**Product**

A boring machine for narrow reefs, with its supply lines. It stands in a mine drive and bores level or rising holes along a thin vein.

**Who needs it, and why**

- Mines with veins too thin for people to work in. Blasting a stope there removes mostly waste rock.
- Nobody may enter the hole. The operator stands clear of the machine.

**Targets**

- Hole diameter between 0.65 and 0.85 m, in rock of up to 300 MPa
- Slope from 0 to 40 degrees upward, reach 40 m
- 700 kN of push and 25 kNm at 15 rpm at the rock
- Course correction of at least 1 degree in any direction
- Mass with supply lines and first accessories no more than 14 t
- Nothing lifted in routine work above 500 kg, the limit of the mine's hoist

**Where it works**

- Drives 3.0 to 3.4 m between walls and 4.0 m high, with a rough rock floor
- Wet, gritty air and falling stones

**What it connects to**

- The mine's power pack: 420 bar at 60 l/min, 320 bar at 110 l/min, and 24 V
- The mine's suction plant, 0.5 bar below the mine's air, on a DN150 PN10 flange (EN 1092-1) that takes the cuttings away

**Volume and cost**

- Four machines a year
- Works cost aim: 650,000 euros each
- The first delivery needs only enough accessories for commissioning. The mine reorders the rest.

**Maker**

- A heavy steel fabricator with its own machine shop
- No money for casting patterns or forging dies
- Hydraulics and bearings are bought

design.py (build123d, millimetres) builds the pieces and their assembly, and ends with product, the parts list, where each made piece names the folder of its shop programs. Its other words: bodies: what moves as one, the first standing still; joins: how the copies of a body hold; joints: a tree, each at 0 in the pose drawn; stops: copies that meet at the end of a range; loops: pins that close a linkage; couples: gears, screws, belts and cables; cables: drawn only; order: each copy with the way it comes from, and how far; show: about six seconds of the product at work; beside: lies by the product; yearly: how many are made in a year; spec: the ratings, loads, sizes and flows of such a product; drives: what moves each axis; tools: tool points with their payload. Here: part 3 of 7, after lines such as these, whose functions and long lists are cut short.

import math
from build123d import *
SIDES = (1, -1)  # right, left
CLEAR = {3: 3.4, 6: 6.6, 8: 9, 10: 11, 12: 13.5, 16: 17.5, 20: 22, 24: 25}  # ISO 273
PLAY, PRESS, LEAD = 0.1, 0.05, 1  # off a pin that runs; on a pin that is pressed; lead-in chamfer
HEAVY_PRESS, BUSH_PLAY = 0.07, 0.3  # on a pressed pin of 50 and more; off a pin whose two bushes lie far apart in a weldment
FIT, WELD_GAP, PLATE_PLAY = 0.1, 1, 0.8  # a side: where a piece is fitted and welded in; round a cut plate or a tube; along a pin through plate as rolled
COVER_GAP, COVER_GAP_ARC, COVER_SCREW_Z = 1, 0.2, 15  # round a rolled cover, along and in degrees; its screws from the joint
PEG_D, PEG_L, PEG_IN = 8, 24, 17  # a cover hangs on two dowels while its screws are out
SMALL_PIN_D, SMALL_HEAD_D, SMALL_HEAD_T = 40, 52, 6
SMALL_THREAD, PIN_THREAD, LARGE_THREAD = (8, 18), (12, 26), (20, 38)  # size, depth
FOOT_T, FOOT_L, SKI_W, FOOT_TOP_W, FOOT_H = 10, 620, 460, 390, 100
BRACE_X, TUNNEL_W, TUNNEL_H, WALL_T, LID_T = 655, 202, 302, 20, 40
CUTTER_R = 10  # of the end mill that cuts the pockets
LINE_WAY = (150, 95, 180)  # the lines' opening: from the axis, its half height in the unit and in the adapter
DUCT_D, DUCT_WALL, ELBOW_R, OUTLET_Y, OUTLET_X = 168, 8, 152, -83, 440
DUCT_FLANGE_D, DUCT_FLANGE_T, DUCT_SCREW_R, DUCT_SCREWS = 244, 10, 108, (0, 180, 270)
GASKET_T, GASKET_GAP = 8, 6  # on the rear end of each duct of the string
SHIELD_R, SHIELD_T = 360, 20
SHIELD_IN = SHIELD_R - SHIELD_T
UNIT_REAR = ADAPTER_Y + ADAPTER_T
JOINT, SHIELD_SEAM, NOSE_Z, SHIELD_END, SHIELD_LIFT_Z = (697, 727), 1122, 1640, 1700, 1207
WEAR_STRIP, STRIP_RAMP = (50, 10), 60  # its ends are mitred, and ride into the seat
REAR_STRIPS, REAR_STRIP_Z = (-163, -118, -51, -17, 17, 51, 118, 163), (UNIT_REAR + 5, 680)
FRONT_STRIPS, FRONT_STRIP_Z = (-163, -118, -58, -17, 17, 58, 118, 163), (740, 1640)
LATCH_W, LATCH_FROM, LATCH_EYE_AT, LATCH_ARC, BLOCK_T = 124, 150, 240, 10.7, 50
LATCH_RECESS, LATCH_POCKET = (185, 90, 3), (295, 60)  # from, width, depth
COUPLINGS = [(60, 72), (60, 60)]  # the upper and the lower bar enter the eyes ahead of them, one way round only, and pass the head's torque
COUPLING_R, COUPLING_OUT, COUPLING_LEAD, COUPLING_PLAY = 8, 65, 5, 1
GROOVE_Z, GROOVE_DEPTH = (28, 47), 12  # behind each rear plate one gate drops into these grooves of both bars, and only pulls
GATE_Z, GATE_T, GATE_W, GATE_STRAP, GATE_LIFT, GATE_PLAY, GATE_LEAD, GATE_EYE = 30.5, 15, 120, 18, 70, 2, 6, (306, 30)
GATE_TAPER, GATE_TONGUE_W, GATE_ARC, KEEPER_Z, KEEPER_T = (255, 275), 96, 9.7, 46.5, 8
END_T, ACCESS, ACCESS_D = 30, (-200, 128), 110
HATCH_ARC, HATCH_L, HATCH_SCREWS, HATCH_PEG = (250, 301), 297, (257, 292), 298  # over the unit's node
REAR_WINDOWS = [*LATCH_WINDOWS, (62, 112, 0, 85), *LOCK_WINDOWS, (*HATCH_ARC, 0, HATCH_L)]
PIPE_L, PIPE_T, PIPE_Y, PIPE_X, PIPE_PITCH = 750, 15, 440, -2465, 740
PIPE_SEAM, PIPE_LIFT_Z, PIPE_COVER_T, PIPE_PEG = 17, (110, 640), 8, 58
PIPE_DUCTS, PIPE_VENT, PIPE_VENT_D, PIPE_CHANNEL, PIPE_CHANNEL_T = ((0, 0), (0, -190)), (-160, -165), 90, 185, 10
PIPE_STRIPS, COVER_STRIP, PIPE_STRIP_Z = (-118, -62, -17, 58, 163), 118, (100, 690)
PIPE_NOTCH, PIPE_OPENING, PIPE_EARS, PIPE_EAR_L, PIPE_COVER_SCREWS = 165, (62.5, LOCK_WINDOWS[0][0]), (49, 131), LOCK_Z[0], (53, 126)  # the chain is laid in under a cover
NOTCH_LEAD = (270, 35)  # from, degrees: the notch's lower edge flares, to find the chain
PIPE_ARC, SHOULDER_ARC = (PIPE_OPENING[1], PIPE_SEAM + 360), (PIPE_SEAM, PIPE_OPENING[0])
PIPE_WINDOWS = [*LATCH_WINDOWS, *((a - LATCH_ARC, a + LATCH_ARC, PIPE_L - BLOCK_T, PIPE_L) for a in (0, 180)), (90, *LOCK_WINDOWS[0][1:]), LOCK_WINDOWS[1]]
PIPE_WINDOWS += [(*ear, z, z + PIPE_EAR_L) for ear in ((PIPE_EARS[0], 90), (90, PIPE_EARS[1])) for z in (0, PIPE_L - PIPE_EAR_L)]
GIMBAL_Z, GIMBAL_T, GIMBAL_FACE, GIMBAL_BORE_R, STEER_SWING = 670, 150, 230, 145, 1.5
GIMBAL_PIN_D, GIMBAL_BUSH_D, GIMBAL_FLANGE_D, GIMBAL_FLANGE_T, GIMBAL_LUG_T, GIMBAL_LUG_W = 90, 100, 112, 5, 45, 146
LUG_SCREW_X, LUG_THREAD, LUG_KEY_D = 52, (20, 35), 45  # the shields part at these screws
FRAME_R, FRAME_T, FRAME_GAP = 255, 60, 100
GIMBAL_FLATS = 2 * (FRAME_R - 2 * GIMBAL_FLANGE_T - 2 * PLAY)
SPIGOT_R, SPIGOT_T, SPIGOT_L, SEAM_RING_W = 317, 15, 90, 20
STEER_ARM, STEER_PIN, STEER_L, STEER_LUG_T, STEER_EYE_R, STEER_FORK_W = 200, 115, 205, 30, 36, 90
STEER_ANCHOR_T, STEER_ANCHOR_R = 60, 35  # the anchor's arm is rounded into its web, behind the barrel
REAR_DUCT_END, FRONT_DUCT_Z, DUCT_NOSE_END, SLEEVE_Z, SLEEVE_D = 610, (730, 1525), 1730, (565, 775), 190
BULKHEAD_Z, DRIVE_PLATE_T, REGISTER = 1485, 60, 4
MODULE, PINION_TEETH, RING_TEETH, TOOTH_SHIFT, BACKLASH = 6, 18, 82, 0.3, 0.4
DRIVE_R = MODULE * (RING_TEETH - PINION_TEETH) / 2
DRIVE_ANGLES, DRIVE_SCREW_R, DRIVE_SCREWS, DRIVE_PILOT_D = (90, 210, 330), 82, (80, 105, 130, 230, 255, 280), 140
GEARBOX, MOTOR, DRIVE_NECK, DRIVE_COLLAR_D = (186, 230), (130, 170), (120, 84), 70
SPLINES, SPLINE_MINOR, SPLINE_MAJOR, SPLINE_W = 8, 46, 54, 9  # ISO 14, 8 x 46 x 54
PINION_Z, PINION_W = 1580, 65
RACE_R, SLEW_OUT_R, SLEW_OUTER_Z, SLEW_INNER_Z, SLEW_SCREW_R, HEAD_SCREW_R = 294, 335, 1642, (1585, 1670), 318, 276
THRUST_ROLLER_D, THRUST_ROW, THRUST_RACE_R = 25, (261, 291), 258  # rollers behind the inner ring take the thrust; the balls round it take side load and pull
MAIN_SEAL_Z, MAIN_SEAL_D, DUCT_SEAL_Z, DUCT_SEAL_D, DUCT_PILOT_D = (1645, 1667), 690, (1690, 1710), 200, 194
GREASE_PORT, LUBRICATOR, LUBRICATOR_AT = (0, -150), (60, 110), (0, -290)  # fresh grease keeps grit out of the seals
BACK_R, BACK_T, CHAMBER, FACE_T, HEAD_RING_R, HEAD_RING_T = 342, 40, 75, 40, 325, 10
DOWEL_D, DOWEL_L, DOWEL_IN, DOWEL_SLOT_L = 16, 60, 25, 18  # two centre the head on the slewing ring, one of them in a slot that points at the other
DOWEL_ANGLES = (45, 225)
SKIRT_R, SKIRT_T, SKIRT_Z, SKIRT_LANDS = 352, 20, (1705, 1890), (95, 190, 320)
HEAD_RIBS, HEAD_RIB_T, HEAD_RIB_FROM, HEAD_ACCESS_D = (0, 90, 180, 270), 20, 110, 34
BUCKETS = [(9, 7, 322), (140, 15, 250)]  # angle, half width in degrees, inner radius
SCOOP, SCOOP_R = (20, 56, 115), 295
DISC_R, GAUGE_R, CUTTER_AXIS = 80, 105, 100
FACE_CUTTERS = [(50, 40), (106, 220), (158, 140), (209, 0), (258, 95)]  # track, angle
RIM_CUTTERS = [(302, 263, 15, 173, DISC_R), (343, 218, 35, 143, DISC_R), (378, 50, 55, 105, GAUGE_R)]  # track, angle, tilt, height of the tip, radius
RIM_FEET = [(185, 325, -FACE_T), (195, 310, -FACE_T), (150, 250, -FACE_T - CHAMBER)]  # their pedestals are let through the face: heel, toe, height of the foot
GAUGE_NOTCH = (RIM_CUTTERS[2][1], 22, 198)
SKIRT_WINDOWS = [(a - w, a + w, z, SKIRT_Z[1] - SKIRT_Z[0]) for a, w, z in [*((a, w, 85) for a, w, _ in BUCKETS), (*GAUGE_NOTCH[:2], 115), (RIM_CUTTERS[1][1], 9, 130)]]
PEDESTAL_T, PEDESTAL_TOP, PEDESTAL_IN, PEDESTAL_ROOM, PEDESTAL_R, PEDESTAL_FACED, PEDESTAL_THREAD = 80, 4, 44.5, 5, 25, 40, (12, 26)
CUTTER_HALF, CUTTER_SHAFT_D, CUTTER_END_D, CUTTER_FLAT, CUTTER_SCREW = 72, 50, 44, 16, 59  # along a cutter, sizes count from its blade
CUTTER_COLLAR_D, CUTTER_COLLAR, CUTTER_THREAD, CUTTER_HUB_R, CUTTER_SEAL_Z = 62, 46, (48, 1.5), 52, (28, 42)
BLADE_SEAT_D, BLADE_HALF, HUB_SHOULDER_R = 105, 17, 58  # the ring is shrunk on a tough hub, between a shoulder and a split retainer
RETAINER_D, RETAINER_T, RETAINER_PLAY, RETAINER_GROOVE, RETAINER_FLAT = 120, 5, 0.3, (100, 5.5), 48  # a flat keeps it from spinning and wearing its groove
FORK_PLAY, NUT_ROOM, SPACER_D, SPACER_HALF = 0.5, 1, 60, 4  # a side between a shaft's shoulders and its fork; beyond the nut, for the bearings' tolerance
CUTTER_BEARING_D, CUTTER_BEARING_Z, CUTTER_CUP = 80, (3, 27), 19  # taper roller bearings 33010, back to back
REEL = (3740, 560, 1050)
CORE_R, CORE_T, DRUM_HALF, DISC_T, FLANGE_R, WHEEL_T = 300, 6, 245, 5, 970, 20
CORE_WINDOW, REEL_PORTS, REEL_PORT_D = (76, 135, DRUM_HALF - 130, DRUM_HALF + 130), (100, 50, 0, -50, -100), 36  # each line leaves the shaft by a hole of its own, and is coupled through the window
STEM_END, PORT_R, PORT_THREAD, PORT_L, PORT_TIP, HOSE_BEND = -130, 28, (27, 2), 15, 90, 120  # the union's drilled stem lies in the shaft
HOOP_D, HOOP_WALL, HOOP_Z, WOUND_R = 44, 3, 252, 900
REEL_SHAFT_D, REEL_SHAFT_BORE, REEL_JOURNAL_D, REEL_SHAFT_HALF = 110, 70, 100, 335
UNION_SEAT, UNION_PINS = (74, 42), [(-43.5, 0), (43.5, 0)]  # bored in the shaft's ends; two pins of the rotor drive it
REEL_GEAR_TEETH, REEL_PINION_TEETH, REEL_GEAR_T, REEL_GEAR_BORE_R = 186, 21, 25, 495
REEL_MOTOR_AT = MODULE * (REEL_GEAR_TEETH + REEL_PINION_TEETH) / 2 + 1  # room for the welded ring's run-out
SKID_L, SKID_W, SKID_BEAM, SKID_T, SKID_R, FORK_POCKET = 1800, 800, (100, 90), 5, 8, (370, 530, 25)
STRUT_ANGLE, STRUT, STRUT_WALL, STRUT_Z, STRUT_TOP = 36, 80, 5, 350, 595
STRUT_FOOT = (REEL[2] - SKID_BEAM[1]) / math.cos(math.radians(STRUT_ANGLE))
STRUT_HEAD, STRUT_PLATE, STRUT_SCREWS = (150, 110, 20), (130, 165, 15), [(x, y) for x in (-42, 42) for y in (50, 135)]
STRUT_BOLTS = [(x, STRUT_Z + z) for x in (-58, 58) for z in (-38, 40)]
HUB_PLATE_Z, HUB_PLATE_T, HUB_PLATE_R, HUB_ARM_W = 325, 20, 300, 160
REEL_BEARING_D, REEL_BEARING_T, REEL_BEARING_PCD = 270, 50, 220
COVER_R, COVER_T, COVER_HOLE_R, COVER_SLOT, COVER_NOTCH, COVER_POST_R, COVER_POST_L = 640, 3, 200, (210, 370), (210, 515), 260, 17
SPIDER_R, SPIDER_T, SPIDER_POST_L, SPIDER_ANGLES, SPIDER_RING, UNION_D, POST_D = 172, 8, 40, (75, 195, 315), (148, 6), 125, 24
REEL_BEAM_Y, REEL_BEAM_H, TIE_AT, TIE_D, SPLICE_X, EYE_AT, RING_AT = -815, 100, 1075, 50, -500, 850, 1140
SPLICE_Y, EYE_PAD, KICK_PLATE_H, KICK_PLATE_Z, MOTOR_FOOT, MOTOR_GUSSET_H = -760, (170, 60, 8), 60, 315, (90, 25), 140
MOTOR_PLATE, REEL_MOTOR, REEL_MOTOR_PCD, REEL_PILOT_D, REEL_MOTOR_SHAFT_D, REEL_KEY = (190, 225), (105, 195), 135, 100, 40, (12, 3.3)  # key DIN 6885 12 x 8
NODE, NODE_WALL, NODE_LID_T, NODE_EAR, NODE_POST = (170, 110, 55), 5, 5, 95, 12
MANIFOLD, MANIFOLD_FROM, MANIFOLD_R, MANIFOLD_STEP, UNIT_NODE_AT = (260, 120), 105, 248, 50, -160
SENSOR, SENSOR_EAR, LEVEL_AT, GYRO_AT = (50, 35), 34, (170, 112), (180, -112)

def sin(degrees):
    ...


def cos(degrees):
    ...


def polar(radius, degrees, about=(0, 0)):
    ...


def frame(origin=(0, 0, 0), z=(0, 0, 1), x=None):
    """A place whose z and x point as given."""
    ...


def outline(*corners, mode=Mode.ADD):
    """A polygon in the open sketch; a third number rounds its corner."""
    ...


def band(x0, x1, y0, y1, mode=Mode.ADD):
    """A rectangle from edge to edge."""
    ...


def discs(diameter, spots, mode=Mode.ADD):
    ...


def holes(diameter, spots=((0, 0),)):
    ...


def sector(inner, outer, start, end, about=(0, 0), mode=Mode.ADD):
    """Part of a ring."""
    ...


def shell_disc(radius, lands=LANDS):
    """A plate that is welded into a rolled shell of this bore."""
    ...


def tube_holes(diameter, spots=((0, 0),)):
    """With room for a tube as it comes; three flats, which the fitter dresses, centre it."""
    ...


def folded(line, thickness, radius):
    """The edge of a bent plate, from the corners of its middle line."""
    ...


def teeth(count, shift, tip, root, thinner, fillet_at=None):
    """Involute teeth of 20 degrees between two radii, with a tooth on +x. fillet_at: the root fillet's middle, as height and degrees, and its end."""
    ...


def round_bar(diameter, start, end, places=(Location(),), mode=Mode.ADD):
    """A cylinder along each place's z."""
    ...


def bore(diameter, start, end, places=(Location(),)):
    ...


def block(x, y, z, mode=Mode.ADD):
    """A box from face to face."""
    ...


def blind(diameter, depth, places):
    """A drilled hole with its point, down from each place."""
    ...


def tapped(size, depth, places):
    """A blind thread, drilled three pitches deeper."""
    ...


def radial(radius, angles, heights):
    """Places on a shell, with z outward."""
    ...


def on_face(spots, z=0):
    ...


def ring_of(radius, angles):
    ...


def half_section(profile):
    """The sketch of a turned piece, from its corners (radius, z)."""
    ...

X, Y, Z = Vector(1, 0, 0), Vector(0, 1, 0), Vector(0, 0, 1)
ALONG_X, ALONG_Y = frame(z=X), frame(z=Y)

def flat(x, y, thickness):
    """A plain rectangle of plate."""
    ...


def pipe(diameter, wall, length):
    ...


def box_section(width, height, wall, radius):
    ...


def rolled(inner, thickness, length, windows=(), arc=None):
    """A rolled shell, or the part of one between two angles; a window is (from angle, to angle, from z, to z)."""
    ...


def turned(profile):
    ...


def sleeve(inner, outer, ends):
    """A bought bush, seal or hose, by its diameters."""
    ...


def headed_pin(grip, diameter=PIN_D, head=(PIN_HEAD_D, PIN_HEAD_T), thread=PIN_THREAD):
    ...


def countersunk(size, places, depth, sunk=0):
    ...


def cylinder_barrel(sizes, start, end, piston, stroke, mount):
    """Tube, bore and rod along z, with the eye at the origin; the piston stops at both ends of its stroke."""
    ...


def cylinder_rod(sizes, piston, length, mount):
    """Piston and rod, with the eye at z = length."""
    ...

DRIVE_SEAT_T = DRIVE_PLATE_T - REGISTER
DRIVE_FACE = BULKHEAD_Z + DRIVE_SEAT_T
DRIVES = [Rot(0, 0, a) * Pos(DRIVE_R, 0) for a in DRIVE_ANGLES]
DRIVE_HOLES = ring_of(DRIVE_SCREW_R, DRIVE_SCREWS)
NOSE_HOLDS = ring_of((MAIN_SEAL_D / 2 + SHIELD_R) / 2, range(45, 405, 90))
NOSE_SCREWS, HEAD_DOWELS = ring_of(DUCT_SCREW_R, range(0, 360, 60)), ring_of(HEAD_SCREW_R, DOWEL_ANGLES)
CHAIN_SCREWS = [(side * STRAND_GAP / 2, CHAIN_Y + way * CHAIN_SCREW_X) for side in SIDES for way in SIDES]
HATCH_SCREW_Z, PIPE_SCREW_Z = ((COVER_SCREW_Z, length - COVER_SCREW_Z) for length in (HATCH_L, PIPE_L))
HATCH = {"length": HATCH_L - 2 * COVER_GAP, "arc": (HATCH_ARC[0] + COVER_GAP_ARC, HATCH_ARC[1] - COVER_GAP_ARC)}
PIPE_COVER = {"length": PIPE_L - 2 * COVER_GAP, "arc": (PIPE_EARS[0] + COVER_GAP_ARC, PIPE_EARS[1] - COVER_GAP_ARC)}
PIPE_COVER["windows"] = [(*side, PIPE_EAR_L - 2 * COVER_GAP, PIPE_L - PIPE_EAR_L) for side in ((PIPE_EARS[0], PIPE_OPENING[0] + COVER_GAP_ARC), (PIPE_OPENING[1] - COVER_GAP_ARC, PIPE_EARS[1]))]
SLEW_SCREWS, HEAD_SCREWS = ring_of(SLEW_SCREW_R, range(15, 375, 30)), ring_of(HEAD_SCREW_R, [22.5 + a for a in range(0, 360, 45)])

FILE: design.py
MANIFOLD_SCREWS, UNIT_NODE_SCREWS = [(x, MANIFOLD_FROM + 20) for x in (-105, 105)], [(x, UNIT_NODE_AT) for x in (-NODE_EAR, NODE_EAR)]
GYRO_SCREWS = [(GYRO_AT[0], GYRO_AT[1] + side * SENSOR_EAR) for side in SIDES]
LUG_SCREWS = [(x * LUG_SCREW_X, y * (FRAME_R + GIMBAL_LUG_T / 2)) for y in SIDES for x in SIDES]
HATCH_R, PIPE_IN, PIPE_COVER_R = SHIELD_IN - WELD_GAP, SHIELD_R - PIPE_T, SHIELD_R - PIPE_COVER_T  # the hatch's seat, a pipe's bore, its cover's seat
DUCT_NOSE = [(DUCT_D / 2 - DUCT_WALL, FRONT_DUCT_Z[1]), (DUCT_PILOT_D / 2 - LEAD, FRONT_DUCT_Z[1]), ((DUCT_PILOT_D - PLAY) / 2, FRONT_DUCT_Z[1] + LEAD), ((DUCT_PILOT_D - PLAY) / 2, DRIVE_FACE), (DUCT_FLANGE_D / 2, DRIVE_FACE), (DUCT_FLANGE_D / 2, DRIVE_FACE + DUCT_FLANGE_T)]
DUCT_NOSE += [(DUCT_D / 2, DRIVE_FACE + DUCT_FLANGE_T, 3), (DUCT_D / 2, DUCT_NOSE_END - 10), (DUCT_D / 2 - 3, DUCT_NOSE_END), (DUCT_D / 2 - DUCT_WALL, DUCT_NOSE_END)]
GIMBAL_PIN_L = FRAME_R + GIMBAL_LUG_T - GIMBAL_BORE_R
GIMBAL_PIN_SEAT = GIMBAL_FLATS / 2 - GIMBAL_BORE_R
GIMBAL_SEAT_R, GIMBAL_NOSE_R = (GIMBAL_PIN_D + HEAVY_PRESS) / 2, (GIMBAL_PIN_D - BUSH_PLAY) / 2
GIMBAL_PIN = [(0, 0), (GIMBAL_SEAT_R - LEAD, 0), (GIMBAL_SEAT_R, 3), (GIMBAL_SEAT_R, GIMBAL_PIN_SEAT), (GIMBAL_FLANGE_D / 2, GIMBAL_PIN_SEAT), (GIMBAL_FLANGE_D / 2, GIMBAL_PIN_SEAT + GIMBAL_FLANGE_T)]
GIMBAL_PIN += [(GIMBAL_NOSE_R, GIMBAL_PIN_SEAT + GIMBAL_FLANGE_T), (GIMBAL_NOSE_R, GIMBAL_PIN_L - LEAD), (GIMBAL_PIN_D / 2 - 1.5, GIMBAL_PIN_L), (0, GIMBAL_PIN_L)]
STEER_CYLINDER, STEER_PISTON, STEER_STROKE, STEER_GRIP = (106, 90, 45), (75, 105), [-6, 6], STEER_FORK_W + PLAY


def make_rear_shell():
    return rolled(SHIELD_IN, SHIELD_T, JOINT[0] - UNIT_REAR, REAR_WINDOWS)


def shell_cover(inner, thickness, sizes, angles, peg, heights):
    """Lies flush in a shell, hangs on two dowels, and is screwed to the edges of the plates under it."""
    shell, heights = rolled(inner, thickness, **sizes), [z - COVER_GAP for z in heights]
    with BuildPart() as cover:
        add(shell)
        countersunk(10, radial(inner + thickness, angles, heights), thickness + 1)
        bore(CLEAR[PEG_D], -1, thickness, radial(inner, [peg], heights))
    return cover.part


def cover_seat(radius, angles, peg, z):
    """A cover's threads and its dowel's hole, in a plate's edge."""
    tapped(10, 20, radial(radius, angles, [z]))
    blind(PEG_D, PEG_IN + 2, radial(radius, [peg], [z]))


def make_hatch():
    return shell_cover(HATCH_R, SHIELD_T, HATCH, HATCH_SCREWS, HATCH_PEG, HATCH_SCREW_Z)


def make_pipe_cover():
    return shell_cover(PIPE_COVER_R, PIPE_COVER_T, PIPE_COVER, PIPE_COVER_SCREWS, PIPE_PEG, PIPE_SCREW_Z)


def make_middle_shell():
    return rolled(SHIELD_IN, SHIELD_T, SHIELD_SEAM - JOINT[1])


def make_front_shell():
    plain = rolled(SHIELD_IN, SHIELD_T, NOSE_Z - SHIELD_SEAM)
    with BuildPart() as shell:
        add(plain)
        bore(20, -SHIELD_T - 1, 0, radial(SHIELD_R, [0], [SHIELD_LIFT_Z - SHIELD_SEAM]))  # for a lifting eye
    return shell.part


def make_nose_ring():
    """The main seal's seat is bored in the welded shield, in one set-up with the slewing ring's register."""
    plain = rolled(SHIELD_IN, SHIELD_T, SHIELD_END - NOSE_Z)
    with BuildPart() as ring:
        add(plain)
        bore(MAIN_SEAL_D, MAIN_SEAL_Z[0] - NOSE_Z, SHIELD_END - NOSE_Z)
        bore(CLEAR[6], 0, SHIELD_END - NOSE_Z, on_face(NOSE_HOLDS))  # steady its edge while it is bored
    return ring.part


def wear_strip(ends):
    length, ramp = ends[1] - ends[0], WEAR_STRIP[1] * sin(STRIP_RAMP) / cos(STRIP_RAMP)
    with BuildPart() as strip:
        with BuildSketch(Plane.XZ):
            outline((0, 0), (WEAR_STRIP[1], ramp), (WEAR_STRIP[1], length - ramp), (0, length))
        extrude(amount=WEAR_STRIP[0] / 2, both=True)
    return strip.part


def make_rear_strip():
    return wear_strip(REAR_STRIP_Z)


def make_front_strip():
    return wear_strip(FRONT_STRIP_Z)


def make_pipe_strip():
    return wear_strip(PIPE_STRIP_Z)


def latch_outline(gap, mode=Mode.ADD):
    """A latch stands on the floor of its notch, with a gap at each side."""
    half = LATCH_W / 2 + gap
    outline((LATCH_FROM, -half, 25), (SHIELD_R + 10, -half), (SHIELD_R + 10, half), (LATCH_FROM, half, 25), mode=mode)


def latch_notches():
    for turn in (0, 180):
        with Locations(Rot(0, 0, turn)):
            latch_outline(WELD_GAP, Mode.SUBTRACT)


def latch(bar, pocket):
    """A bar of the pipe or adapter behind it enters its eye, and the gate bears on its front; the recess clears that bar's weld."""
    with BuildPart() as piece:
        with BuildSketch():
            latch_outline(0)
            Circle(SHIELD_R - 1, mode=Mode.INTERSECT)
            with Locations((LATCH_EYE_AT, 0)):
                RectangleRounded(*(size + 2 * COUPLING_PLAY for size in bar), COUPLING_R, mode=Mode.SUBTRACT)
            if pocket:  # lets a hook reach the gate's eye
                start, width = pocket
                outline((start, -width / 2, 15), (SHIELD_R, -width / 2), (SHIELD_R, width / 2), (start, width / 2, 15), mode=Mode.SUBTRACT)
        extrude(amount=END_T)
        start, width, depth = LATCH_RECESS
        with BuildSketch():
            outline((start, -width / 2, CUTTER_R), (SHIELD_R, -width / 2), (SHIELD_R, width / 2), (start, width / 2, CUTTER_R))
        extrude(amount=depth, mode=Mode.SUBTRACT)
    return piece.part


def make_latch():
    return latch(COUPLINGS[0], LATCH_POCKET)


def make_narrow_latch():
    return latch(COUPLINGS[1], None)


def make_gate():
    """Hangs on the duct and falls shut; in the hole the rock keeps it so. It is lifted from above, and a hand bar through its eye then lies on the shell."""
    with BuildPart() as gate:
        with BuildSketch():
            reach, slot = COUPLINGS[0][0] / 2 + GATE_PLAY, DUCT_D + 2 * COUPLING_PLAY
            flank = [(-LATCH_EYE_AT - reach, GATE_W / 2), (GATE_TAPER[0], GATE_W / 2), (GATE_TAPER[1], GATE_TONGUE_W / 2), (SHIELD_R, GATE_TONGUE_W / 2)]
            outline(*((x, -y) for x, y in flank), *flank[::-1])
            Circle(SHIELD_R - 5, mode=Mode.INTERSECT)
            with Locations((-GATE_LIFT / 2, 0)):
                SlotCenterToCenter(GATE_LIFT - 2 * COUPLING_PLAY, slot + 2 * GATE_STRAP)
                SlotCenterToCenter(GATE_LIFT - 2 * COUPLING_PLAY, slot, mode=Mode.SUBTRACT)
            for side, (_, width) in zip(SIDES, COUPLINGS):
                mouth, wide, neck = side * LATCH_EYE_AT - reach, width / 2 + 2 * GATE_PLAY, width / 2 - GROOVE_DEPTH + GATE_PLAY
                half = [(mouth - GATE_LIFT, wide, 5), (mouth, wide), (mouth, neck + GATE_LEAD), (mouth + GATE_LEAD, neck), (mouth + 2 * reach, neck, 2)]
                outline(*((x, -y, *rest) for x, y, *rest in half), *half[::-1], mode=Mode.SUBTRACT)
            holes(GATE_EYE[1], [(GATE_EYE[0], 0)])
        extrude(amount=GATE_T)
    return gate.part


def make_gate_keeper():
    with BuildPart() as keeper:
        with BuildSketch():
            Circle(DUCT_D / 2 + COUPLING_PLAY + GATE_STRAP)
            tube_holes(DUCT_D)
        extrude(amount=KEEPER_T)
    return keeper.part


def make_bar_block():
    with BuildPart() as holder:
        with BuildSketch():
            latch_outline(0)
            Circle(SHIELD_R - 1, mode=Mode.INTERSECT)
        extrude(amount=BLOCK_T)
    return holder.part

def make_unit_rear_plate():
    with BuildPart() as plate:
        with BuildSketch():
            shell_disc(SHIELD_IN)
            latch_notches()
            band(-LINE_WAY[1], LINE_WAY[1], LINE_WAY[0], SHIELD_R, Mode.SUBTRACT)
            tube_holes(DUCT_D)
            holes(ACCESS_D, [(ACCESS[0], side * ACCESS[1]) for side in SIDES])  # for the steering cylinder's pin
            holes(LUG_KEY_D, LUG_SCREWS[2:])  # for the gimbal lug's screws
            holes(10, [*MANIFOLD_SCREWS, *CHAIN_SCREWS, LUBRICATOR_AT])
            holes(6, UNIT_NODE_SCREWS + GYRO_SCREWS)
        extrude(amount=END_T)
        cover_seat(HATCH_R, HATCH_SCREWS, HATCH_PEG, COVER_SCREW_Z)
    return plate.part


def make_shield_frame():
    """The front shield's is turned over, and leaves the hatch's holes empty."""
    with BuildPart() as ring:
        with BuildSketch():
            shell_disc(SHIELD_IN)
            holes(2 * FRAME_R)
            holes(CLEAR[20], LUG_SCREWS)
        extrude(amount=FRAME_T)
        cover_seat(HATCH_R, HATCH_SCREWS, HATCH_PEG, UNIT_REAR + HATCH_SCREW_Z[1] - (GIMBAL_Z - FRAME_GAP - FRAME_T))
    return ring.part


def lug_outline(stock=0):
    with BuildSketch() as plan:
        outline((-GIMBAL_LUG_W / 2, -FRAME_GAP - stock), (GIMBAL_LUG_W / 2, -FRAME_GAP - stock), (GIMBAL_LUG_W / 2, 75, 70), (-GIMBAL_LUG_W / 2, 75, 70))
        holes(GIMBAL_BUSH_D)
    return plan.sketch


def make_gimbal_lug():
    """Is pushed up to its pin's collar, and then screwed to the frame."""
    plan = lug_outline()
    with BuildPart() as lug:
        extrude(plan, amount=GIMBAL_LUG_T)
        tapped(*LUG_THREAD, [frame((side * LUG_SCREW_X, -FRAME_GAP, GIMBAL_LUG_T / 2), -Y) for side in SIDES])
    return lug.part


def gimbal_outline(stock=0):
    with BuildSketch() as plan:
        Rectangle(GIMBAL_FLATS + 2 * stock, GIMBAL_FLATS + 2 * stock)
        chamfer(plan.vertices(), (GIMBAL_FLATS - GIMBAL_FACE) / 2 + 2 * stock)
        holes(2 * GIMBAL_BORE_R)
    return plan.sketch


def make_gimbal_ring():
    plan = gimbal_outline()
    with BuildPart() as ring:
        extrude(plan, amount=GIMBAL_T)
        bore(GIMBAL_PIN_D, -GIMBAL_FLATS, GIMBAL_FLATS, [Pos(0, 0, GIMBAL_T / 2) * way for way in (ALONG_X, ALONG_Y)])
    return ring.part


def make_gimbal_pin():
    """Its collar lies between the ring and the bush, so it can't walk either way."""
    return turned(GIMBAL_PIN)


def make_gimbal_bush():
    inner, outer, flange = GIMBAL_PIN_D / 2, (GIMBAL_BUSH_D + HEAVY_PRESS) / 2, GIMBAL_FLANGE_D / 2
    return turned([(inner, -GIMBAL_FLANGE_T), (flange, -GIMBAL_FLANGE_T), (flange, 0), (outer, 0), (outer, GIMBAL_LUG_T), (inner, GIMBAL_LUG_T)])


def make_spigot():
    return rolled(SPIGOT_R, SPIGOT_T, SPIGOT_L)


def make_steering_lug():
    """x runs outward, y along the bore from the gimbal's middle."""
    with BuildPart() as lug:
        with BuildSketch():
            discs(2 * STEER_EYE_R, [(STEER_ARM, -STEER_PIN)])
            band(STEER_ARM - STEER_EYE_R, STEER_ARM + STEER_EYE_R, -STEER_PIN, -GIMBAL_T / 2)
            holes(SMALL_PIN_D, [(STEER_ARM, -STEER_PIN)])
        extrude(amount=STEER_LUG_T)
    return lug.part


def make_steering_anchor():
    with BuildPart() as anchor:
        with BuildSketch():
            y, wall = -STEER_PIN - STEER_L, SHIELD_IN - 1.4  # its edges touch the shell
            discs(2 * STEER_EYE_R, [(STEER_ARM, y)])
            outline((STEER_ARM, y - STEER_EYE_R), (wall, y - STEER_EYE_R), (wall, -FRAME_GAP - FRAME_T), (FRAME_R + 10, -FRAME_GAP - FRAME_T), (FRAME_R + 10, y + STEER_EYE_R, STEER_ANCHOR_R), (STEER_ARM, y + STEER_EYE_R))
            holes(SMALL_PIN_D, [(STEER_ARM, y)])
        extrude(amount=STEER_ANCHOR_T)
    return anchor.part


def make_steering_pin():
    return headed_pin(STEER_GRIP, SMALL_PIN_D, (SMALL_HEAD_D, SMALL_HEAD_T), SMALL_THREAD)


STEER_FORK = (2 * STEER_EYE_R, STEER_FORK_W, SMALL_PIN_D)


def make_steering_barrel():
    return cylinder_barrel(STEER_CYLINDER, 46, 145, STEER_PISTON, STEER_STROKE, (*STEER_FORK, STEER_ANCHOR_T + 2 * PLATE_PLAY))


def make_steering_rod():
    return cylinder_rod(STEER_CYLINDER, STEER_PISTON, STEER_L, (*STEER_FORK, STEER_LUG_T + 2 * PLATE_PLAY))


def make_rear_duct():
    return pipe(DUCT_D, DUCT_WALL, REAR_DUCT_END - UNIT_REAR - GASKET_GAP)


def make_front_duct():
    return pipe(DUCT_D, DUCT_WALL, FRONT_DUCT_Z[1] - FRONT_DUCT_Z[0])


def make_duct_nose():
    """Its pilot centres it in the bulkhead; the head's seal runs on its hardened and ground land."""
    with BuildPart() as nose:
        revolve(half_section(DUCT_NOSE), Axis.Z)
        bore(CLEAR[8], 0, DUCT_FLANGE_T, on_face(NOSE_SCREWS, DRIVE_FACE))
    return nose.part


def make_shield_seal():
    """Lies on the spigot; the rear shell slides on it, and squeezes it a fifth."""
    return sleeve(2 * (SPIGOT_R + SPIGOT_T - 1), 2 * (SHIELD_IN + 1), (GIMBAL_Z + FRAME_GAP - SPIGOT_L + 1, JOINT[1]))


def make_seam_ring():
    """Keeps chips out of the seam, and leaves the shields room to swing."""
    return sleeve(2 * (SHIELD_IN + 1), 2 * (SHIELD_R - 1), (JOINT[1] - SEAM_RING_W, JOINT[1]))


def make_duct_sleeve():
    """Is stretched over both ducts; its step keeps it between them."""
    grip, step, ends = DUCT_D / 2 - 1.5, DUCT_D / 2 - DUCT_WALL, (REAR_DUCT_END + 5, FRONT_DUCT_Z[0])
    return turned([(grip, SLEEVE_Z[0]), (SLEEVE_D / 2, SLEEVE_Z[0]), (SLEEVE_D / 2, SLEEVE_Z[1]), (grip, SLEEVE_Z[1]), (grip, ends[1]), (step, ends[1]), (step, ends[0]), (grip, ends[0])])


def make_duct_gasket():
    return sleeve(DUCT_D - 2 * DUCT_WALL, DUCT_D, (0, GASKET_T))


def make_pipe_shell():
    plain = rolled(PIPE_IN, PIPE_T, PIPE_L, PIPE_WINDOWS, PIPE_ARC)
    with BuildPart() as shell:
        add(plain)
        bore(16, -PIPE_T - 1, 0, radial(SHIELD_R, [0], PIPE_LIFT_Z))  # for two lifting eyes
    return shell.part


def make_pipe_shoulder():
    """The shell between its seam and the cover."""
    return rolled(PIPE_IN, PIPE_T, PIPE_L, PIPE_WINDOWS, SHOULDER_ARC)


def make_pipe_end():
    with BuildPart() as plate:
        with BuildSketch():
            shell_disc(PIPE_IN)
            sector(PIPE_IN - 5, PIPE_COVER_R, *PIPE_COVER["arc"])
            latch_notches()
            flare = (-PIPE_NOTCH, NOTCH_LEAD[0])
            outline((PIPE_NOTCH, PIPE_CHANNEL), (PIPE_NOTCH, SHIELD_R), polar(SHIELD_R / 3, 90 + NOTCH_LEAD[1], flare), flare, (-PIPE_NOTCH, PIPE_CHANNEL), mode=Mode.SUBTRACT)
            tube_holes(DUCT_D, PIPE_DUCTS)
            tube_holes(PIPE_VENT_D, [PIPE_VENT])
        extrude(amount=END_T)
        cover_seat(PIPE_COVER_R, PIPE_COVER_SCREWS, PIPE_PEG, END_T / 2)
    return plate.part


def make_pipe_duct():
    return pipe(DUCT_D, DUCT_WALL, PIPE_L - GASKET_GAP)


def make_pipe_vent():
    return pipe(PIPE_VENT_D, DUCT_WALL, PIPE_L - GASKET_GAP)


def make_pipe_channel():
    """The floor of the channel in which the lines lie."""
    half = math.floor(math.sqrt(PIPE_IN**2 - PIPE_CHANNEL**2))
    return flat((-half, half), (END_T, PIPE_L - END_T), PIPE_CHANNEL_T)


# ---------------------------------------------------------------- main drive

PINION_TIP_R = MODULE * (PINION_TEETH / 2 + 1 + TOOTH_SHIFT)


def make_drive_bulkhead():
    with BuildPart() as plate:
        with BuildSketch():
            shell_disc(SHIELD_IN)
            holes(DUCT_PILOT_D)
            holes(8, NOSE_SCREWS)
            holes(10, [GREASE_PORT])
            holes(16, SLEW_SCREWS)
            with Locations(*DRIVES):
                holes(DRIVE_PILOT_D)
                holes(CLEAR[12], DRIVE_HOLES)
        extrude(amount=DRIVE_PLATE_T)
        bore(2 * SLEW_OUT_R + PLAY, DRIVE_SEAT_T, DRIVE_PLATE_T)  # the slewing ring's register; its cutter stays clear of the shell
    return plate.part


def make_drive_motor():
    """Axial piston motor on a planetary gear; its flange is at z = 0, and its neck carries the shaft's bearing next to the pinion."""
    with BuildPart() as motor:
        round_bar(DRIVE_PILOT_D - PLAY, 0, DRIVE_SEAT_T - 2)
        round_bar(DRIVE_NECK[0], 0, DRIVE_NECK[1])
        round_bar(GEARBOX[0], -GEARBOX[1], 0)
        round_bar(MOTOR[0], -GEARBOX[1] - MOTOR[1], -GEARBOX[1])
        bore(DRIVE_COLLAR_D + PLAY, -60, DRIVE_NECK[1])
        bore(12, -30, 0, on_face(DRIVE_HOLES))
    return motor.part


def spline(minor, major, width, mode=Mode.ADD):
    Circle(minor / 2, mode=mode)
    with PolarLocations(0, SPLINES // 2, angular_range=180):
        RectangleRounded(major, width, 0.5, mode=mode)


def make_drive_shaft():
    with BuildPart() as shaft:
        seat = PINION_Z - BULKHEAD_Z
        round_bar(DRIVE_COLLAR_D, -59.5, seat)
        with BuildSketch(Plane.XY.offset(seat)):
            spline(SPLINE_MINOR - PLAY / 2, SPLINE_MAJOR - 1, SPLINE_W - PLAY)
        extrude(amount=PINION_W - 1)
        bore(12, seat + PINION_W - 31, seat + PINION_W)
    return shaft.part


def make_pinion():
    with BuildPart() as pinion:
        with BuildSketch():
            add(teeth(PINION_TEETH, TOOTH_SHIFT, PINION_TIP_R, PINION_TIP_R - 2.25 * MODULE, BACKLASH, (0.6, 0.75, 2.1)))
            spline(SPLINE_MINOR, SPLINE_MAJOR, SPLINE_W, Mode.SUBTRACT)
        extrude(amount=PINION_W)
    return pinion.part


RACE = [(RACE_R, 1600), (RACE_R + 10, 1610), (RACE_R, 1620)]  # the row of balls


def make_slewing_outer_ring():
    """With its thrust rollers, whose race lies flat on the bulkhead."""
    with BuildPart() as ring:
        low, wide = DRIVE_FACE, [(r + 0.05, z) for r, z in RACE]
        (inner, outer), race, top = THRUST_ROW, SLEW_INNER_Z[0] - THRUST_ROLLER_D, SLEW_INNER_Z[0] - PLAY / 2
        rollers = [(wide[0][0], race), (outer, race), (outer, top), (inner, top), (inner, race), (THRUST_RACE_R, race)]
        revolve(half_section([(THRUST_RACE_R, low), (SLEW_OUT_R, low), (SLEW_OUT_R, SLEW_OUTER_Z), (wide[0][0], SLEW_OUTER_Z), *wide[::-1], *rollers]), Axis.Z)
        bore(CLEAR[16], low, SLEW_OUTER_Z, on_face(SLEW_SCREWS))
        bore(26, SLEW_OUTER_Z - 17, SLEW_OUTER_Z, on_face(SLEW_SCREWS))
    return ring.part


def make_slewing_inner_ring():
    with BuildPart() as ring:
        low, high = SLEW_INNER_Z
        tip = MODULE * (RING_TEETH / 2 - 0.8 + TOOTH_SHIFT)
        root = DRIVE_R + PINION_TIP_R + 2
        revolve(half_section([(tip, low), (RACE_R, low), *RACE, (RACE_R, high), (root + 1, high), (root + 1, PINION_Z + PINION_W), (tip, PINION_Z + PINION_W)]), Axis.Z)
        with BuildSketch(Plane.XY.offset(low)):
            add(teeth(RING_TEETH, TOOTH_SHIFT, root, tip - 1, -BACKLASH))
        extrude(amount=high - low, mode=Mode.SUBTRACT)
        bore(20, high - 45, high, on_face(HEAD_SCREWS))
        bore(DOWEL_D - 0.02, high - DOWEL_IN, high, on_face(HEAD_DOWELS))
    return ring.part


# ---------------------------------------------------------------- cutterhead


def rim_axis(track, tilt, height, radius):
    """Radius and height of the middle of a tilted cutter."""
    return track - radius * sin(tilt), height - radius * cos(tilt)


# The middle of each cutter, over the face: z along its shaft, y toward the rock
CUTTERS = [Rot(0, 0, a) * frame((track, 0, CUTTER_AXIS), X, Y) for track, a in FACE_CUTTERS]
CUTTERS += [Rot(0, 0, a) * Location((r, 0, h), (0, tilt, 0)) * frame(z=X, x=Y) for track, a, tilt, *rest in RIM_CUTTERS for r, h in [rim_axis(track, tilt, *rest)]]
CUTTER_SCREWS = [frame((0, CUTTER_FLAT, side * CUTTER_SCREW), Y) for side in SIDES]
PEDESTAL_GAP, NUT_TOP = CUTTER_COLLAR + FORK_PLAY, CUTTER_COLLAR - NUT_ROOM
CONE_R, CUP_R, END_R, THREAD_R, COLLAR_R = CUTTER_SHAFT_D / 2 + 0.01, CUTTER_BEARING_D / 2 - 0.015, (CUTTER_END_D - PLAY) / 2, CUTTER_THREAD[0] / 2, CUTTER_COLLAR_D / 2
CONE_SEAT = (-CUTTER_BEARING_Z[1], CUTTER_BEARING_Z[1] - 4)
CUTTER_SHAFT = [(0, -CUTTER_HALF), (END_R - LEAD, -CUTTER_HALF), (END_R, LEAD - CUTTER_HALF), (END_R, -CUTTER_COLLAR), (COLLAR_R, -CUTTER_COLLAR), (COLLAR_R, CONE_SEAT[0] - LEAD), (COLLAR_R - LEAD, CONE_SEAT[0]), (CONE_R, CONE_SEAT[0], 0.8)]
CUTTER_SHAFT += [(CONE_R, CONE_SEAT[1] - LEAD), (THREAD_R, CONE_SEAT[1]), (THREAD_R, CUTTER_COLLAR - 2.5), (END_R, CUTTER_COLLAR - 0.5), (END_R, CUTTER_HALF - LEAD), (END_R - LEAD, CUTTER_HALF), (0, CUTTER_HALF)]
RING_HALF = [(CUP_R + LEAD, CUTTER_SEAL_Z[1]), (CUP_R, CUTTER_SEAL_Z[1] - LEAD), (CUP_R, CUTTER_BEARING_Z[0], 0.8), (CUP_R - 5, CUTTER_BEARING_Z[0])]
RING_BORE = [*RING_HALF, *((r, -z, *rest) for r, z, *rest in RING_HALF[::-1])]
BLADE_R, HUB_END = (BLADE_SEAT_D + HEAVY_PRESS) / 2, CUTTER_SEAL_Z[1]
HUB_OUTSIDE = [(HUB_SHOULDER_R - LEAD, -HUB_END), (HUB_SHOULDER_R, LEAD - HUB_END), (HUB_SHOULDER_R, -BLADE_HALF), (BLADE_R, -BLADE_HALF, 0.8), (BLADE_R, HUB_END - 5), (BLADE_R - LEAD, HUB_END)]
CUTTER_SPACER = [(CONE_R + FIT, -SPACER_HALF), (SPACER_D / 2, -SPACER_HALF), (SPACER_D / 2, SPACER_HALF), (CONE_R + FIT, SPACER_HALF)]
CUTTER_NUT = [(THREAD_R, CUTTER_BEARING_Z[1]), (COLLAR_R - LEAD, CUTTER_BEARING_Z[1]), (COLLAR_R, CUTTER_BEARING_Z[1] + LEAD), (COLLAR_R, NUT_TOP), (THREAD_R, NUT_TOP)]
NUT_KEY_D, NUT_KEY_HOLES = 4, ring_of((THREAD_R + COLLAR_R) / 2, (0, 180))


def make_head_back():
    """Its rear is faced, bored and drilled in the welded head, for the slewing ring and the duct's seal."""
    with BuildPart() as plate:
        with BuildSketch():
            Circle(BACK_R)
            holes(DUCT_SEAL_D)
            holes(CLEAR[20], HEAD_SCREWS)
            holes(DOWEL_D, HEAD_DOWELS[1:])
            with Locations(HEAD_DOWELS[0]):
                SlotOverall(DOWEL_SLOT_L, DOWEL_D + PLAY, rotation=DOWEL_ANGLES[0], mode=Mode.SUBTRACT)
        extrude(amount=BACK_T)
    return plate.part


def make_head_ring():
    """Closes the chamber between the head's back and its skirt."""
    with BuildPart() as ring:
        with BuildSketch():
            shell_disc(SKIRT_R, SKIRT_LANDS)
            holes(2 * HEAD_RING_R)
        extrude(amount=HEAD_RING_T)
    return ring.part


def make_head_rib():
    return flat((HEAD_RIB_FROM, HEAD_RING_R - WELD_GAP), (0, CHAMBER), HEAD_RIB_T)


def make_head_face():
    with BuildPart() as plate:
        with BuildSketch():
            shell_disc(SKIRT_R, SKIRT_LANDS)
            for angle, half, inner in [*BUCKETS, GAUGE_NOTCH]:
                sector(inner, SKIRT_R + 5, angle - half, angle + half, mode=Mode.SUBTRACT)
            for (_, angle, *_), (heel, *_) in zip(RIM_CUTTERS, RIM_FEET):
                with Locations(Rot(0, 0, angle)):
                    band(heel - FIT, SKIRT_R, -PEDESTAL_T / 2 - WELD_GAP, PEDESTAL_T / 2 + WELD_GAP, Mode.SUBTRACT)
            holes(HEAD_ACCESS_D, HEAD_SCREWS)
        extrude(amount=FACE_T)
    return plate.part


def make_skirt():
    return rolled(SKIRT_R, SKIRT_T, SKIRT_Z[1] - SKIRT_Z[0], SKIRT_WINDOWS)


def make_scoop():
    """Stands behind a bucket's opening, and sweeps the chips into it."""
    with BuildPart() as scoop:
        with BuildSketch():
            outline((0, 0), (SCOOP[1], 0), (SCOOP[1], SCOOP[2] - 30), (SCOOP[1] - 25, SCOOP[2]), (0, SCOOP[2]))
        extrude(amount=SCOOP[0])
    return scoop.part


def pedestal_outline(index=None):
    """A fork about a cutter's middle, x along its shaft and y toward the rock: on the face, or for one of the rim's cutters."""
    radius, foot = DISC_R, [(-CUTTER_HALF, -CUTTER_AXIS), (CUTTER_HALF, -CUTTER_AXIS)]
    if index is not None:
        (track, _, tilt, height, radius), (heel, toe, sole) = RIM_CUTTERS[index], RIM_FEET[index]
        r, h = rim_axis(track, tilt, height, radius)
        flank = lambda x, at: (x, (at - r - x * cos(tilt)) / sin(tilt))
        floor = lambda at: ((at - r) * cos(tilt) - (sole - h) * sin(tilt), (at - r) * sin(tilt) + (sole - h) * cos(tilt))
        foot = [flank(-CUTTER_HALF, heel), floor(heel), floor(toe), flank(CUTTER_HALF, toe)]
    with BuildSketch() as plan:
        throat = -radius - PEDESTAL_ROOM
        outline((-CUTTER_HALF, PEDESTAL_TOP), *foot, (CUTTER_HALF, PEDESTAL_TOP), (PEDESTAL_IN, PEDESTAL_TOP), (PEDESTAL_IN, throat, PEDESTAL_R), (-PEDESTAL_IN, throat, PEDESTAL_R), (-PEDESTAL_IN, PEDESTAL_TOP))
    return plan.sketch


def pedestal(index=None):
    """Holds both ends of a cutter's shaft in a slot. It is welded to the head with a dummy shaft screwed in."""
    plan = pedestal_outline(index)
    with BuildPart() as fork:
        extrude(plan, amount=PEDESTAL_T)
        block((-PEDESTAL_GAP, PEDESTAL_GAP), (PEDESTAL_TOP - PEDESTAL_FACED, PEDESTAL_TOP), (0, PEDESTAL_T), Mode.SUBTRACT)
        block((-CUTTER_HALF, CUTTER_HALF), (-CUTTER_FLAT, PEDESTAL_TOP), ((PEDESTAL_T - CUTTER_END_D) / 2, (PEDESTAL_T + CUTTER_END_D) / 2), Mode.SUBTRACT)
        tapped(*PEDESTAL_THREAD, [frame((side * CUTTER_SCREW, -CUTTER_FLAT, PEDESTAL_T / 2), Y) for side in SIDES])
    return fork.part


def make_pedestal():
    return pedestal()


def make_low_pedestal():
    return pedestal(0)


def make_middle_pedestal():
    return pedestal(1)


def make_gauge_pedestal():
    return pedestal(2)


def make_cutter_shaft():
    with BuildPart() as shaft:
        revolve(half_section(CUTTER_SHAFT), Axis.Z)
        for end in SIDES:
            for side in SIDES:
                block((-END_R, END_R), (side * CUTTER_FLAT, side * END_R), (end * CUTTER_COLLAR, end * CUTTER_HALF), Mode.SUBTRACT)
        bore(CLEAR[12], -2 * CUTTER_FLAT, 0, CUTTER_SCREWS)
    return shaft.part


def groove_floor(play):
    with BuildSketch(mode=Mode.PRIVATE) as floor:
        Circle(RETAINER_GROOVE[0] / 2 + play)
        band(RETAINER_FLAT + play, RETAINER_D, -RETAINER_D, RETAINER_D, Mode.SUBTRACT)
    return floor.sketch


def make_cutter_hub():
    with BuildPart() as hub:
        revolve(half_section(HUB_OUTSIDE + RING_BORE), Axis.Z)
        with BuildSketch(Plane.XY.offset(BLADE_HALF)):
            Circle(HUB_SHOULDER_R)
            add(groove_floor(0), mode=Mode.SUBTRACT)
        extrude(amount=RETAINER_GROOVE[1], mode=Mode.SUBTRACT)
    return hub.part


def make_cutter_ring():
    seat = BLADE_SEAT_D / 2
    half = [(seat, BLADE_HALF - LEAD), (seat + LEAD, BLADE_HALF), (HUB_SHOULDER_R + 2, BLADE_HALF, 3), (DISC_R, 6, 4)]
    return turned([*((r, -z, *rest) for r, z, *rest in half), *half[::-1]])


def make_cutter_retainer():
    """Two halves are laid in the hub's groove and welded to each other; they are ground apart to change the ring."""
    with BuildPart() as half:
        with BuildSketch():
            Circle(RETAINER_D / 2)
            add(groove_floor(RETAINER_PLAY), mode=Mode.SUBTRACT)
            band(-RETAINER_D, RETAINER_D, -RETAINER_D, 0, Mode.SUBTRACT)
        extrude(amount=RETAINER_T)
    return half.part


def make_cutter_spacer():
    """Is ground to suit its two bearings, and sets their preload."""
    return turned(CUTTER_SPACER)


def make_gauge_ring():
    """A cone with two rows of carbide buttons."""
    with BuildPart() as ring:
        body = GAUGE_R - 9
        revolve(half_section([(CUTTER_HUB_R, -HUB_END), (body - 22, -32), (body, -14), (body, 8), (body - 34, 35), (CUTTER_HUB_R, HUB_END), *RING_BORE]), Axis.Z)
        for row, (radius, z) in enumerate(((body, -3), (body - 20, 22))):
            with Locations(*(Rot(0, 0, a + 9 * row) * Location((radius - 3, 0, z), (0, 90 - 50 * row, 0)) for a in range(0, 360, 18))):
                Cone(8, 3, 12, align=(Align.CENTER, Align.CENTER, Align.MIN))
    return ring.part


def make_cutter_nut():
    """Draws the cones up solid on their spacer, and ends short of the shaft's shoulder."""
    with BuildPart() as nut:
        revolve(half_section(CUTTER_NUT), Axis.Z)
        blind(NUT_KEY_D, 5, on_face(NUT_KEY_HOLES, NUT_TOP))  # for a pin spanner
    return nut.part


def make_cutter_cup():
    back, outer = CUTTER_BEARING_Z[0], CUTTER_BEARING_D / 2
    return turned([(33, back), (outer - LEAD, back), (outer, back + LEAD), (outer, back + CUTTER_CUP), (37, back + CUTTER_CUP)])


def make_cutter_cone():
    """With its rollers."""
    (low, back), inner = CUTTER_BEARING_Z, CUTTER_SHAFT_D / 2
    return turned([(inner, SPACER_HALF), (33.15, SPACER_HALF), (36.95, low + CUTTER_CUP), (33, back), (inner + LEAD, back), (inner, back - LEAD)])


# ---------------------------------------------------------------- reel

STRUTS = [Rot(0, 0, side * STRUT_ANGLE) for side in SIDES]  # in each of these the strut hangs along -y
STRUT_SEAT = STRUT_TOP - 2 * STRUT_HEAD[2]
BEARING_SCREWS = ring_of(REEL_BEARING_PCD / 2, range(45, 405, 90))
COVER_POSTS, SPIDER_POSTS = ring_of(COVER_POST_R, (90, 200, 340)), ring_of(SPIDER_R, SPIDER_ANGLES)
UNION_SCREWS, REEL_MOTOR_SCREWS = ring_of(UNION_D / 2 + 12, [a + 60 for a in SPIDER_ANGLES]), ring_of(REEL_MOTOR_PCD / 2, range(45, 405, 90))
SKID_LINE = [(side * (SKID_BEAM[0] - SKID_T) / 2, z) for side, z in ((-1, 0), (-1, SKID_BEAM[1] - SKID_T / 2), (1, SKID_BEAM[1] - SKID_T / 2), (1, 0))]
REEL_BEAM_HALF = -REEL_BEAM_Y * sin(STRUT_ANGLE) / cos(STRUT_ANGLE) - STRUT / 2 / cos(STRUT_ANGLE)
TIE_L, MOTOR_FOOT_Y, SKID_END_L = 2 * STRUT_Z - STRUT, REEL_BEAM_Y + REEL_BEAM_H / 2, SKID_W - 2 * SKID_T
HOOP_R = FLANGE_R + HOOP_D / 2
SHAFT_SHOULDER, SEAT_FLOOR = HUB_PLATE_Z - REEL_BEARING_T, REEL_SHAFT_HALF - UNION_SEAT[1]

REEL_SHAFT = [(r / 2, way * z) for way in (-1, 1) for r, z in [(REEL_SHAFT_BORE, SEAT_FLOOR), (UNION_SEAT[0], SEAT_FLOOR), (UNION_SEAT[0], REEL_SHAFT_HALF - LEAD), (UNION_SEAT[0] + 2 * LEAD, REEL_SHAFT_HALF), (REEL_JOURNAL_D - 2 * LEAD, REEL_SHAFT_HALF), (REEL_JOURNAL_D + 0.02, REEL_SHAFT_HALF - 2), (REEL_JOURNAL_D + 0.02, SHAFT_SHOULDER), (REEL_SHAFT_D, SHAFT_SHOULDER)][::-way]]
REEL_GEAR_R, REEL_PINION_R = (MODULE * (count / 2 + 1) for count in (REEL_GEAR_TEETH, REEL_PINION_TEETH))
SPLICE_SCREWS = [(y, 26) for y in (-65, 0, 65)]
PORTS = radial(PORT_R, [90], REEL_PORTS)


def make_skid_beam():
    with BuildPart() as beam:
        with BuildSketch(Plane.XZ):
            folded(SKID_LINE, SKID_T, SKID_R)
        extrude(amount=SKID_L / 2 - SKID_BEAM[0], both=True)
        for side in SIDES:
            block((-SKID_BEAM[0], SKID_BEAM[0]), [side * y for y in FORK_POCKET[:2]], (0, FORK_POCKET[2]), Mode.SUBTRACT)
    return beam.part


def make_skid_end():
    with BuildPart() as tube:
        extrude(box_section(*SKID_BEAM, SKID_T, 2 * SKID_T), amount=SKID_END_L)
    return tube.part


def make_skid_cap():
    with BuildPart() as cap:
        with BuildSketch():
            RectangleRounded(*SKID_BEAM, 2 * SKID_T)
        extrude(amount=SKID_T)
    return cap.part


def make_kick_plate():
    """Two stand on each skid beam between its struts, and keep boots from the drum's rim."""
    with BuildPart() as plate:
        with BuildSketch():
            foot = SKID_BEAM[1] - REEL[2]
            reach = lambda y: (-y * sin(STRUT_ANGLE) - STRUT / 2) / cos(STRUT_ANGLE) - WELD_GAP
            outline((WELD_GAP, foot), (reach(foot), foot), (reach(foot + KICK_PLATE_H), foot + KICK_PLATE_H), (WELD_GAP, foot + KICK_PLATE_H))
        extrude(amount=SKID_T)
    return plate.part


def make_strut():
    """Its head is at z = 0, its foot mitred."""
    with BuildPart() as strut:
        extrude(box_section(STRUT, STRUT, STRUT_WALL, 2 * STRUT_WALL), amount=STRUT_FOOT - STRUT_TOP + STRUT)
        split(bisect_by=Plane((0, 0, STRUT_FOOT - STRUT_TOP), z_dir=(-sin(STRUT_ANGLE), 0, cos(STRUT_ANGLE))), keep=Keep.BOTTOM)
    return strut.part


def make_strut_head():
    """One is welded to the strut, its twin to the hub's bracket."""
    with BuildPart() as flange:
        with BuildSketch():
            band(-STRUT_HEAD[0] / 2, STRUT_HEAD[0] / 2, STRUT_Z - 50, STRUT_Z - 50 + STRUT_HEAD[1])
            holes(CLEAR[12], STRUT_BOLTS)
        extrude(amount=STRUT_HEAD[2])
    return flange.part


def make_strut_plate():
    with BuildPart() as plate:
        with BuildSketch():
            outline((-STRUT_PLATE[0] / 2, 0), (STRUT_PLATE[0] / 2, 0), (STRUT_PLATE[0] / 2, STRUT_PLATE[1], 12), (-STRUT_PLATE[0] / 2, STRUT_PLATE[1], 12))
            holes(CLEAR[16], STRUT_SCREWS)
        extrude(amount=STRUT_PLATE[2])
    return plate.part


def make_strut_rib():
    with BuildPart() as rib:
        with BuildSketch():
            outline((0, 0), (STRUT_PLATE[1] - 10, 0), (STRUT_PLATE[1] - 10, 8), (0, 48))
        extrude(amount=WALL_T)
    return rib.part


def make_eye_pad():
    with BuildPart() as pad:
        with BuildSketch():
            RectangleRounded(*EYE_PAD[:2], 10)
        extrude(amount=EYE_PAD[2])
    return pad.part


def make_lifting_eye():
    with BuildPart() as lug:
        with BuildSketch():
            discs(84, [(0, 52)])
            outline((-75, 0), (75, 0), polar(42, 35, (0, 52)), polar(42, 145, (0, 52)))
            holes(44, [(0, 52)])
        extrude(amount=15)
    return lug.part


def make_reel_beam():
    with BuildPart() as beam:
        extrude(box_section(REEL_BEAM_H, STRUT, STRUT_WALL, 2 * STRUT_WALL), amount=REEL_BEAM_HALF + REEL_BEAM_H, both=True)
        for side in SIDES:
            split(bisect_by=Plane((0, 0, side * REEL_BEAM_HALF), z_dir=(sin(STRUT_ANGLE), 0, side * cos(STRUT_ANGLE))), keep=Keep.BOTTOM)
    return beam.part


def make_splice_plate():
    with BuildPart() as plate:
        with BuildSketch():
            outline((-95, 0), (95, 0), (95, 50, 10), (-95, 50, 10))
            holes(CLEAR[12], SPLICE_SCREWS)
        extrude(amount=FOOT_T)
    return plate.part


def make_reel_tie():
    return pipe(TIE_D, STRUT_WALL, TIE_L)


def make_motor_plate():
    with BuildPart() as plate:
        with BuildSketch():
            foot, half = REEL_MOTOR_AT + MOTOR_FOOT_Y + MOTOR_FOOT[1], MOTOR_PLATE[0] / 2
            outline((-half, foot), (half, foot), (half, foot + MOTOR_PLATE[1], 20), (-half, foot + MOTOR_PLATE[1], 20))
            holes(REEL_PILOT_D + 0.5)
            holes(12, REEL_MOTOR_SCREWS)
        extrude(amount=HUB_PLATE_T)
    return plate.part


def make_motor_foot():
    return flat((-MOTOR_PLATE[0] / 2, MOTOR_PLATE[0] / 2), (0, MOTOR_FOOT[0]), MOTOR_FOOT[1])


def make_motor_gusset():
    with BuildPart() as gusset:
        with BuildSketch():
            reach = STRUT_Z - STRUT / 2 + MOTOR_FOOT[0] - HUB_PLATE_Z - HUB_PLATE_T
            outline((0, 0), (MOTOR_GUSSET_H, 0), (MOTOR_GUSSET_H, 10), (30, reach), (0, reach))
        extrude(amount=FOOT_T)
    return gusset.part
